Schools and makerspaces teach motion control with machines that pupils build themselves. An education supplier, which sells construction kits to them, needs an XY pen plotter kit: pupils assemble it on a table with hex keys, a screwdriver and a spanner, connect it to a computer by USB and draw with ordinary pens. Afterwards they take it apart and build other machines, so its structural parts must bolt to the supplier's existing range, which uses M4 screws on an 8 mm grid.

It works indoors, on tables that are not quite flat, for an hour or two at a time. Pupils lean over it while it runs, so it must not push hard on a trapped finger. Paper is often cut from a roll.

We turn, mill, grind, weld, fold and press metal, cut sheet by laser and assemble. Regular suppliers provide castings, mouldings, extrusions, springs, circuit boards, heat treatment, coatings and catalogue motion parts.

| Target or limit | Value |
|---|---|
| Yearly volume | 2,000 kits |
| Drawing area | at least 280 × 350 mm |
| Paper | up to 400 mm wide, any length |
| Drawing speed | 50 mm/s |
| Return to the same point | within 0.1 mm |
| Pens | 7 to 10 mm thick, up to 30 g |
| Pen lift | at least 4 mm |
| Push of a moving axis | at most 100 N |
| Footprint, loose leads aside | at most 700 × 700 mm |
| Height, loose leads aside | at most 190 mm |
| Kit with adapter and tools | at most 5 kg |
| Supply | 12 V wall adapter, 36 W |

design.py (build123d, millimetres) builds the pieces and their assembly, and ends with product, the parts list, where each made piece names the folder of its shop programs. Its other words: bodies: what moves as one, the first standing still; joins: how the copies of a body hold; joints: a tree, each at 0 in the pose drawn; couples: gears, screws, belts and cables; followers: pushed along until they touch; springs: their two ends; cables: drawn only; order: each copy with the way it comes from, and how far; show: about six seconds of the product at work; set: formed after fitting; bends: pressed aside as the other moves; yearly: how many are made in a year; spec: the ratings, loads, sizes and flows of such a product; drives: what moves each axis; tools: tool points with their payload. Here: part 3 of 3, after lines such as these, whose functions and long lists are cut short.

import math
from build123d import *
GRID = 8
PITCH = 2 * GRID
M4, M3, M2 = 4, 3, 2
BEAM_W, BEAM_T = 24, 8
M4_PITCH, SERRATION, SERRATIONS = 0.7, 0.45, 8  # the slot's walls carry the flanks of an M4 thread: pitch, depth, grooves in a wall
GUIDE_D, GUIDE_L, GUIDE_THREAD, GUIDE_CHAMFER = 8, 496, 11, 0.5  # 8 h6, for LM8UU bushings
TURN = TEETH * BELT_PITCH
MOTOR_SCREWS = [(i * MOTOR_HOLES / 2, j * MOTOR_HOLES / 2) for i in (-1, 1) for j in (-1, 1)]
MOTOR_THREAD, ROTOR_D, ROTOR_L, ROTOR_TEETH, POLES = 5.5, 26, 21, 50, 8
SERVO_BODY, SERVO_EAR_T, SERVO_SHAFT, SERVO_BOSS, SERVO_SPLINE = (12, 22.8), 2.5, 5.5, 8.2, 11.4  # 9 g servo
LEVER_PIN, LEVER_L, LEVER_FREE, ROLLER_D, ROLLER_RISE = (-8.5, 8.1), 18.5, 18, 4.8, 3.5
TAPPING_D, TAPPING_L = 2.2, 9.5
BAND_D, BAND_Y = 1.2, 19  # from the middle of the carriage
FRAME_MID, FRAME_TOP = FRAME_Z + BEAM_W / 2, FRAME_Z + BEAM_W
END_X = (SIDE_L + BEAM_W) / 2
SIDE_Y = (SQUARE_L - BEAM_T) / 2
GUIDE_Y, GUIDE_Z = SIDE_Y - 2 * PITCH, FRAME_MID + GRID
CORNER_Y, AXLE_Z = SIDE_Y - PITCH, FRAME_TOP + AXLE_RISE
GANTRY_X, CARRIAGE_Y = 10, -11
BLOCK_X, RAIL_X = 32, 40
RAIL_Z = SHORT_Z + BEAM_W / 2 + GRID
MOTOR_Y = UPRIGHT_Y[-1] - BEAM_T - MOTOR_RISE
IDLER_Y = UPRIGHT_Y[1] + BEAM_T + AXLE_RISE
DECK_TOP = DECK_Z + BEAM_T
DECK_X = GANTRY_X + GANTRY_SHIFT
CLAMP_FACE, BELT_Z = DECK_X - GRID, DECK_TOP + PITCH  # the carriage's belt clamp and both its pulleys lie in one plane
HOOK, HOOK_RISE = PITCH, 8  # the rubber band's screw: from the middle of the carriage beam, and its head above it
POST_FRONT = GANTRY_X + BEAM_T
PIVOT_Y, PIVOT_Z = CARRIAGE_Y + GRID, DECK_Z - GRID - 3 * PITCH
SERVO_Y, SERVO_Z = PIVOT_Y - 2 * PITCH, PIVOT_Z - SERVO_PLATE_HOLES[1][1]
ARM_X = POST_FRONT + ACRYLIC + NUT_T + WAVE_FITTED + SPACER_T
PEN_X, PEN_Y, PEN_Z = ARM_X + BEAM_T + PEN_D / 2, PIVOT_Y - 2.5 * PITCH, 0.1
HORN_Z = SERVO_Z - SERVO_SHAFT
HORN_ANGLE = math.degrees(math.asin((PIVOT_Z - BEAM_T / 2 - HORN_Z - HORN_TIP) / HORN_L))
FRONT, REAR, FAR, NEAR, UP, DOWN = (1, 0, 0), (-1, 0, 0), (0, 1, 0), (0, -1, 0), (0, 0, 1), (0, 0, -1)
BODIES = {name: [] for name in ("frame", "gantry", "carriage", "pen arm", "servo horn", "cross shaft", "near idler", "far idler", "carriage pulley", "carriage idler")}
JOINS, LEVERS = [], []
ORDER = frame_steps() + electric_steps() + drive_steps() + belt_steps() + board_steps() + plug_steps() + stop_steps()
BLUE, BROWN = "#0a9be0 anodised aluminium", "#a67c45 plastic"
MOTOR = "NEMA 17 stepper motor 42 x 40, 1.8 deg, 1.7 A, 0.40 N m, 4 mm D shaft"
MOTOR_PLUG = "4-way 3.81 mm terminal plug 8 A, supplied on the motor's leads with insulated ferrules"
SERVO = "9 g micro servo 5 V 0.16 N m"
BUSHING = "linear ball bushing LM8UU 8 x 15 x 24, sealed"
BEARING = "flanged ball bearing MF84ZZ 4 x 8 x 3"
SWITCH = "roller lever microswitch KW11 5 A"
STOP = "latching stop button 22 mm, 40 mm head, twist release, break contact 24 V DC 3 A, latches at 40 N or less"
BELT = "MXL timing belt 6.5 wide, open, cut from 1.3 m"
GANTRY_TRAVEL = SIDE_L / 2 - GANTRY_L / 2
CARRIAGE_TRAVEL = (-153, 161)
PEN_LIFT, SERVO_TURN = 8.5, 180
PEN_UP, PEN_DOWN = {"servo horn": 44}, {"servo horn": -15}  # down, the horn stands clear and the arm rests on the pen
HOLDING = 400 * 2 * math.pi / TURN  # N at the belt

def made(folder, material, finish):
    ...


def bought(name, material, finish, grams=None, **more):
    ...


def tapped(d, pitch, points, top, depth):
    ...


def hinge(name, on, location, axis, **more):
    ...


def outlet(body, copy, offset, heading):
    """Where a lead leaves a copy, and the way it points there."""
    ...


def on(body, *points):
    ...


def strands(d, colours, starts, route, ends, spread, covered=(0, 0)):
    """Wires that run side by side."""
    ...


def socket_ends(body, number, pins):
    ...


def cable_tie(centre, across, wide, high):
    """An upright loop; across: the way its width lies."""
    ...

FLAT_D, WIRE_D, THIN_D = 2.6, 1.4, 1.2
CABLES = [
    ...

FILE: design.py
    *strands(THIN_D, ("#5a3220", "#c8281e", "#e07820"), [outlet("carriage", "Servo case-1", (THIN_D * k, SERVO_BODY[1] / 2, -15), (0, 1, 0)) for k in (-1, 0, 1)],
             on("carriage", (-2, -39, 68), (-13, -43, 82), (-21, -44, 98), (-29, -42, 120), (-37, -37, 146), (-43, -22, 163), (-54, -2, 170), (-62, 5.5, 165)),
             socket_ends("carriage", 2, (0, 1, 2)), (0.5, 1.1, 0)),
    cable_tie((-6 * PITCH, -SIDE_Y - 1, FRAME_MID), FAR, 11, GRID),
    cable_tie((-118, -330, 6), FRONT, 5, 5),
    cable_tie((-172, -276, 23), FAR, 5, 5),
]

product = {
    "name": "XY pen plotter kit",
    "yearly": 2000,
    "pieces": {
        **{name: made(name.lower().replace(" ", "_"), "aluminium 6063-T6", BLUE)
           for name in ("Square beam", "Side beam", "Long beam", "Gantry beam", "Post", "Short beam", "Pen clamp", "Pen arm")},
        **{name: made(name.lower().replace(" ", "_"), "aluminium 5052-H32", BLUE)
           for name in ("Plate", "U bracket", "Angle bracket", "Motor bracket", "Belt connector", "Link strip")},
        **{name: made(name.lower().replace(" ", "_"), "acrylic", BROWN) for name in ("Board plate", "Switch plate", "Servo plate")},
        **{name: made(name.lower().replace(" ", "_"), "stainless steel 303", "stainless steel") for name in ("Cross shaft", "Idler shaft")},
        **{name: made(name.lower().replace(" ", "_"), "aluminium 6061-T6", "aluminium") for name in ("Pulley ring", "Pulley flange", "Coupling")},
        **{name: made(name.lower().replace(" ", "_"), "FR4", "black plastic") for name in ("Main board", "Driver board", "Adapter board")},
        "Pulley hub": made("pulley_hub", "aluminium 6061-T6", "aluminium") | {"set": True},
        "Block housing": made("block_housing", "aluminium 6063-T6", "#dcdce0 anodised aluminium"),
        "Clear switch plate": made("switch_plate", "acrylic", "clear"),
        "Upright shaft": made("upright_shaft", "stainless steel 420", "stainless steel"),
        "Pivot shaft": made("pivot_shaft", "stainless steel 304", "stainless steel"),
        "Collar": made("collar", "free-cutting steel 11SMnPb30", "nickel"),
        "Foot": made("foot", "rubber NR", "black rubber"),
        "Gantry belt": bought(BELT, "rubber CR", "black rubber"),
        "Carriage belt": bought(BELT, "rubber CR", "black rubber"),
        "Belt end": bought(BELT, "rubber CR", "black rubber"),
        "Rubber band": bought("rubber band 38 x 1.2, 38 long when laid flat", "rubber NR", "#e0b050 rubber"),
        "Bearing outer": bought(BEARING, "steel", "steel"),
        "Bearing inner": bought(BEARING, "steel", "steel"),
        "Guide shaft": bought("linear shaft 8 h6 x 496, hardened, chromed and ground, both ends tapped M4", "hardened shaft steel", "chrome",
                              threads=tapped(M4, M4_PITCH, [(0, 0)], 0, -GUIDE_THREAD) + tapped(M4, M4_PITCH, [(0, 0)], GUIDE_L, GUIDE_THREAD)),
        "Block bushing": bought(BUSHING, "steel", "steel"),
        "Block seal": bought(BUSHING, "rubber NBR", "black rubber"),
        "Circlip": bought("internal circlip DIN 472 15 x 1", "spring steel", "blackened steel", flexible=True),
        "Motor front cap": bought(MOTOR, "aluminium", "#d4d2d6 paint", 27, threads=tapped(M3, 0.5, MOTOR_SCREWS, 0, MOTOR_THREAD)),
        "Motor stator": bought(MOTOR, "steel", "black paint", 102),
        "Motor coils": bought(MOTOR, "copper", "copper", 34),
        "Motor rear cap": bought(MOTOR, "aluminium", "#d4d2d6 paint", 26),
        "Motor rotor": bought(MOTOR, "steel", "steel", 73),
        "Motor bearing": bought(MOTOR, "steel", "steel", 5),
        "Motor wave washer": bought(MOTOR, "steel", "blackened steel"),
        "Motor tie screw": bought(MOTOR, "steel", "zinc steel"),
        "Servo case": bought(SERVO, "PC", "#2545b5 plastic", 8.5),
        "Servo output": bought(SERVO, "acetal (POM)", "white plastic", 0.5, threads=tapped(M2, 0.4, [(0, 0)], SERVO_SPLINE, 5)),
        "Servo horn": bought("single-arm horn for a 9 g servo", "PA6", "white plastic"),
        "Switch body": bought(SWITCH, "PBT-GF30", "black plastic", 2),
        "Switch lever": bought(SWITCH, "stainless steel", "stainless steel", 0.4),
        "Sleeve": bought("heat-shrink sleeve 4 mm", "PVC", "clear"),
        "Stop button": bought(STOP, "PC", "#c8281e plastic", 50),
        "Stop nut": bought(STOP, "PC", "black plastic"),
        "Pen": bought("gel pen 9.5 x 143", "PP", "black plastic", 10, prop=True),
        "Jack": bought("6P6C modular jack", "PBT-GF30", "black plastic", 2.5),
        "Plug": bought("6P6C modular plug", "PC", "#55585c plastic", 1),
        "Socket": bought("JST XH 3-way socket", "PA6", "#f0e2d0 plastic"),
        "Socket plug": bought("JST XH 3-way plug", "PA6", "#f0e2d0 plastic"),
        "Header": bought("4-way 3.81 mm terminal header 8 A", "PA6", "black plastic", 1.5),
        "Terminal plug": bought(MOTOR_PLUG, "PA6", "#5fb07a plastic", 3.5),
        "Ferrule": bought(MOTOR_PLUG, "PP", "#1c5fd0 plastic"),
        "Power inlet": bought("DC socket 5.5 x 2.1, 12 V 3 A", "PBT-GF30", "black plastic", 2),
        "Power switch": bought("slide switch 12 V 3 A", "PA6", "black plastic", 2),
        "Driver chip": bought("A4988 stepper driver, QFN-28, 35 V 2 A", "epoxy", "black plastic", 0.1),
        "Heat sink": bought("adhesive heat sink 8 x 8 x 6", "aluminium", "aluminium"),
        **{f"Screw M4x{length}": {"bought": f"ISO7380 M4x{length}", "finish": "nickel"} for length in (10, 12, 14, 16, 20, 22, 25, 30, 35)},
        "Countersunk screw M3x8": {"bought": "ISO10642 M3x8", "finish": "nickel"},
        **{f"Screw M2x{length}": {"bought": f"ISO7045 M2x{length}"} for length in (5, 8, 12)},
        "Tapping screw": {"bought": f"TAPPING {TAPPING_D}x{TAPPING_L}"},
        "Set screw": {"bought": "ISO4026 M3x5"},
        "Nut M4": {"bought": "ISO4032 M4", "finish": "nickel"},
        "Nut M2": {"bought": "ISO4032 M2"},
        "Spacer": bought("nylon spacer 4 x 7 x 2", "PA6", "white plastic"),
        "Wave washer": bought("curved spring washer 4.3 x 7 x 0.15, 0.8 free, 4.5 N at 0.6", "spring steel", "blackened steel", flexible=True),
        "Short rivet": bought("nylon snap rivet 4 x 6, split shank", "PA6", "white plastic", flexible=True),
        "Long rivet": bought("nylon snap rivet 4 x 7, split shank", "PA6", "white plastic", flexible=True),
    },
    "bodies": BODIES,
    "joins": JOINS,
    "joints": [
        {"name": "gantry", "type": "slide", "on": "frame", "moves": "gantry", "at": [GANTRY_X, -GUIDE_Y, GUIDE_Z], "axis": FRONT,
         "range": [-GANTRY_TRAVEL - GANTRY_X, GANTRY_TRAVEL - GANTRY_X]},
        {"name": "carriage", "type": "slide", "on": "gantry", "moves": "carriage", "at": [GANTRY_X + RAIL_X, CARRIAGE_Y, RAIL_Z], "axis": FAR,
         "range": [y - CARRIAGE_Y for y in CARRIAGE_TRAVEL]},
        hinge("servo horn", "carriage", (POST_FRONT + SERVO_SPLINE, SERVO_Y, HORN_Z), REAR, range=[round(end - HORN_ANGLE) for end in (0, SERVO_TURN)]),
        # The pen meets the paper at 0; off the table the arm would sink on to the horn
        hinge("pen arm", "carriage", (ARM_X + BEAM_T / 2, PIVOT_Y, PIVOT_Z), REAR, range=[0, PEN_LIFT]),
        hinge("cross shaft", "frame", (-END_X, 0, AXLE_Z), FAR),
        hinge("near idler", "frame", (END_X, -CORNER_Y, AXLE_Z), FAR),
        hinge("far idler", "frame", (END_X, CORNER_Y, AXLE_Z), FAR),
        hinge("carriage pulley", "gantry", (GANTRY_X, MOTOR_Y, BELT_Z), DOWN),
        hinge("carriage idler", "gantry", (GANTRY_X, IDLER_Y, BELT_Z), DOWN),
        *[hinge(s["name"], s["on"], s["at"], s["axis"], range=[0, LEVER_FREE + 1]) for s in LEVERS],
    ],
    "couples": [
        {"follows": "cross shaft", "drive": "gantry", "ratio": 360 / TURN, "between": ["Pulley ring-3", "Belt connector-1"], "belt": "Gantry belt-1"},
        {"follows": "near idler", "drive": "cross shaft", "between": ["Pulley ring-5", "Pulley ring-3"], "belt": "Gantry belt-1"},
        {"follows": "far idler", "drive": "cross shaft", "between": ["Pulley ring-6", "Pulley ring-4"], "belt": "Gantry belt-2"},
        {"follows": "carriage pulley", "drive": "carriage", "ratio": 360 / TURN, "between": ["Pulley ring-1", "Belt connector-3"], "belt": "Carriage belt-1"},
        {"follows": "carriage idler", "drive": "carriage pulley", "between": ["Pulley ring-2", "Pulley ring-1"], "belt": "Carriage belt-1"},
    ],
    "followers": [{"joint": "pen arm", "between": ["Pen arm-1", "Servo horn-1"], "toward": -1},
                  *[{"joint": s["name"], "between": [s["lever"], s["striker"]], "toward": -1} for s in LEVERS]],
    "bends": [["Rubber band-1", "Pen arm-1"],
              *[[f"Gantry belt-{n}", f"{piece}-{each * (n - 1) + k}"] for n in (1, 2) for piece, each in (("Short beam", 2), ("Link strip", 4)) for k in (1, 2)],
              *[[belt, f"Belt connector-{n}"] for n, belt in enumerate(("Gantry belt-1", "Gantry belt-2", "Carriage belt-1"), 1)]],
    # Steppers: 45 N running with the trimmer at 1.2 A, and the holding force at the full 1.7 A as peak. Servo: stall torque as peak.
    "drives": [
        {"joint": "gantry", "by": ["Motor stator-2", "Motor rotor-2"], "rated": 45, "peak": round(HOLDING), "speed": 50},
        {"joint": "carriage", "by": ["Motor stator-1", "Motor rotor-1"], "rated": 45, "peak": round(HOLDING), "speed": 50},
        {"joint": "servo horn", "by": ["Servo case-1", "Servo output-1"], "rated": 0.06, "peak": 0.16, "speed": 600},
    ],
    "tools": [{"on": "Pen clamp-1", "at": [PEN_X, PEN_Y, PEN_Z], "payload_kg": 0.03}],
    "springs": [{"copy": "Rubber band-1", "from": ["pen arm", [ARM_X + BEAM_T / 2, CARRIAGE_Y + BAND_Y, PIVOT_Z - BEAM_T / 2]],
                 "to": ["carriage", [DECK_X + HOOK, CARRIAGE_Y, DECK_TOP + HOOK_RISE - BAND_D / 2]]}],
    # Supply: 12 V 3 A from the wall adapter by way of the stop button's break contact into the main board's DC socket, through a 2 A fuse and the slide switch, which cuts all drives.
    # The controller takes no power from USB, so the stop button cuts it too.
    # Rail VM, 12 V, 2 A: pin 4 of Jack-5 and Jack-6; each driver takes up to 0.6 A and makes its own 5 V. Rail 5 V, 2 A, from a step-down converter: controller, servo, adapters.
    # Gantry motor: Driver board-1 (A4988, trimmer to 1.7 A a phase, set to 1.2 A), four wires from Terminal plug-1; step, direction and VM by the flat cable from Jack-5.
    # Carriage motor: Driver board-2, four wires from Terminal plug-2, slack for the gantry's travel; flat cable from Jack-6.
    # Servo, 5 V, 0.7 A at stall: three wires to Socket-2 on Adapter board-1; flat cable from Jack-8.
    # Carriage switches: two wires each to Socket-3 and Socket-4 on Adapter board-2; flat cable from Jack-9.
    # Gantry switches: two wires each to Socket-5 and Socket-6 on Adapter board-3; flat cable from Jack-3.
    "cables": CABLES,
    "order": ORDER,
    "show": [{"move": PEN_UP, "seconds": 0.4}, {"move": {"gantry": -110, "carriage": -80}, "seconds": 1}, {"move": PEN_DOWN, "seconds": 0.4},
             {"move": {"gantry": 110}, "seconds": 1.2}, {"move": {"carriage": 100}, "seconds": 1}, {"move": {"gantry": -110}, "seconds": 1.2},
             {"move": {"carriage": -80}, "seconds": 1}, {"move": PEN_UP, "seconds": 0.4}],
    "spec": {"grams": 4400, "volts": 12, "watts": 36, "size": [640, 620, 140],
             "mates": [["Motor bracket-1", "NEMA 17"], ["Motor bracket-2", "NEMA 17"]],
             "work": [{"drive": "servo horn", "by": "motor", "out": "pen arm", "travel": 8, "newtons": 30, "rated": 160}]},
}
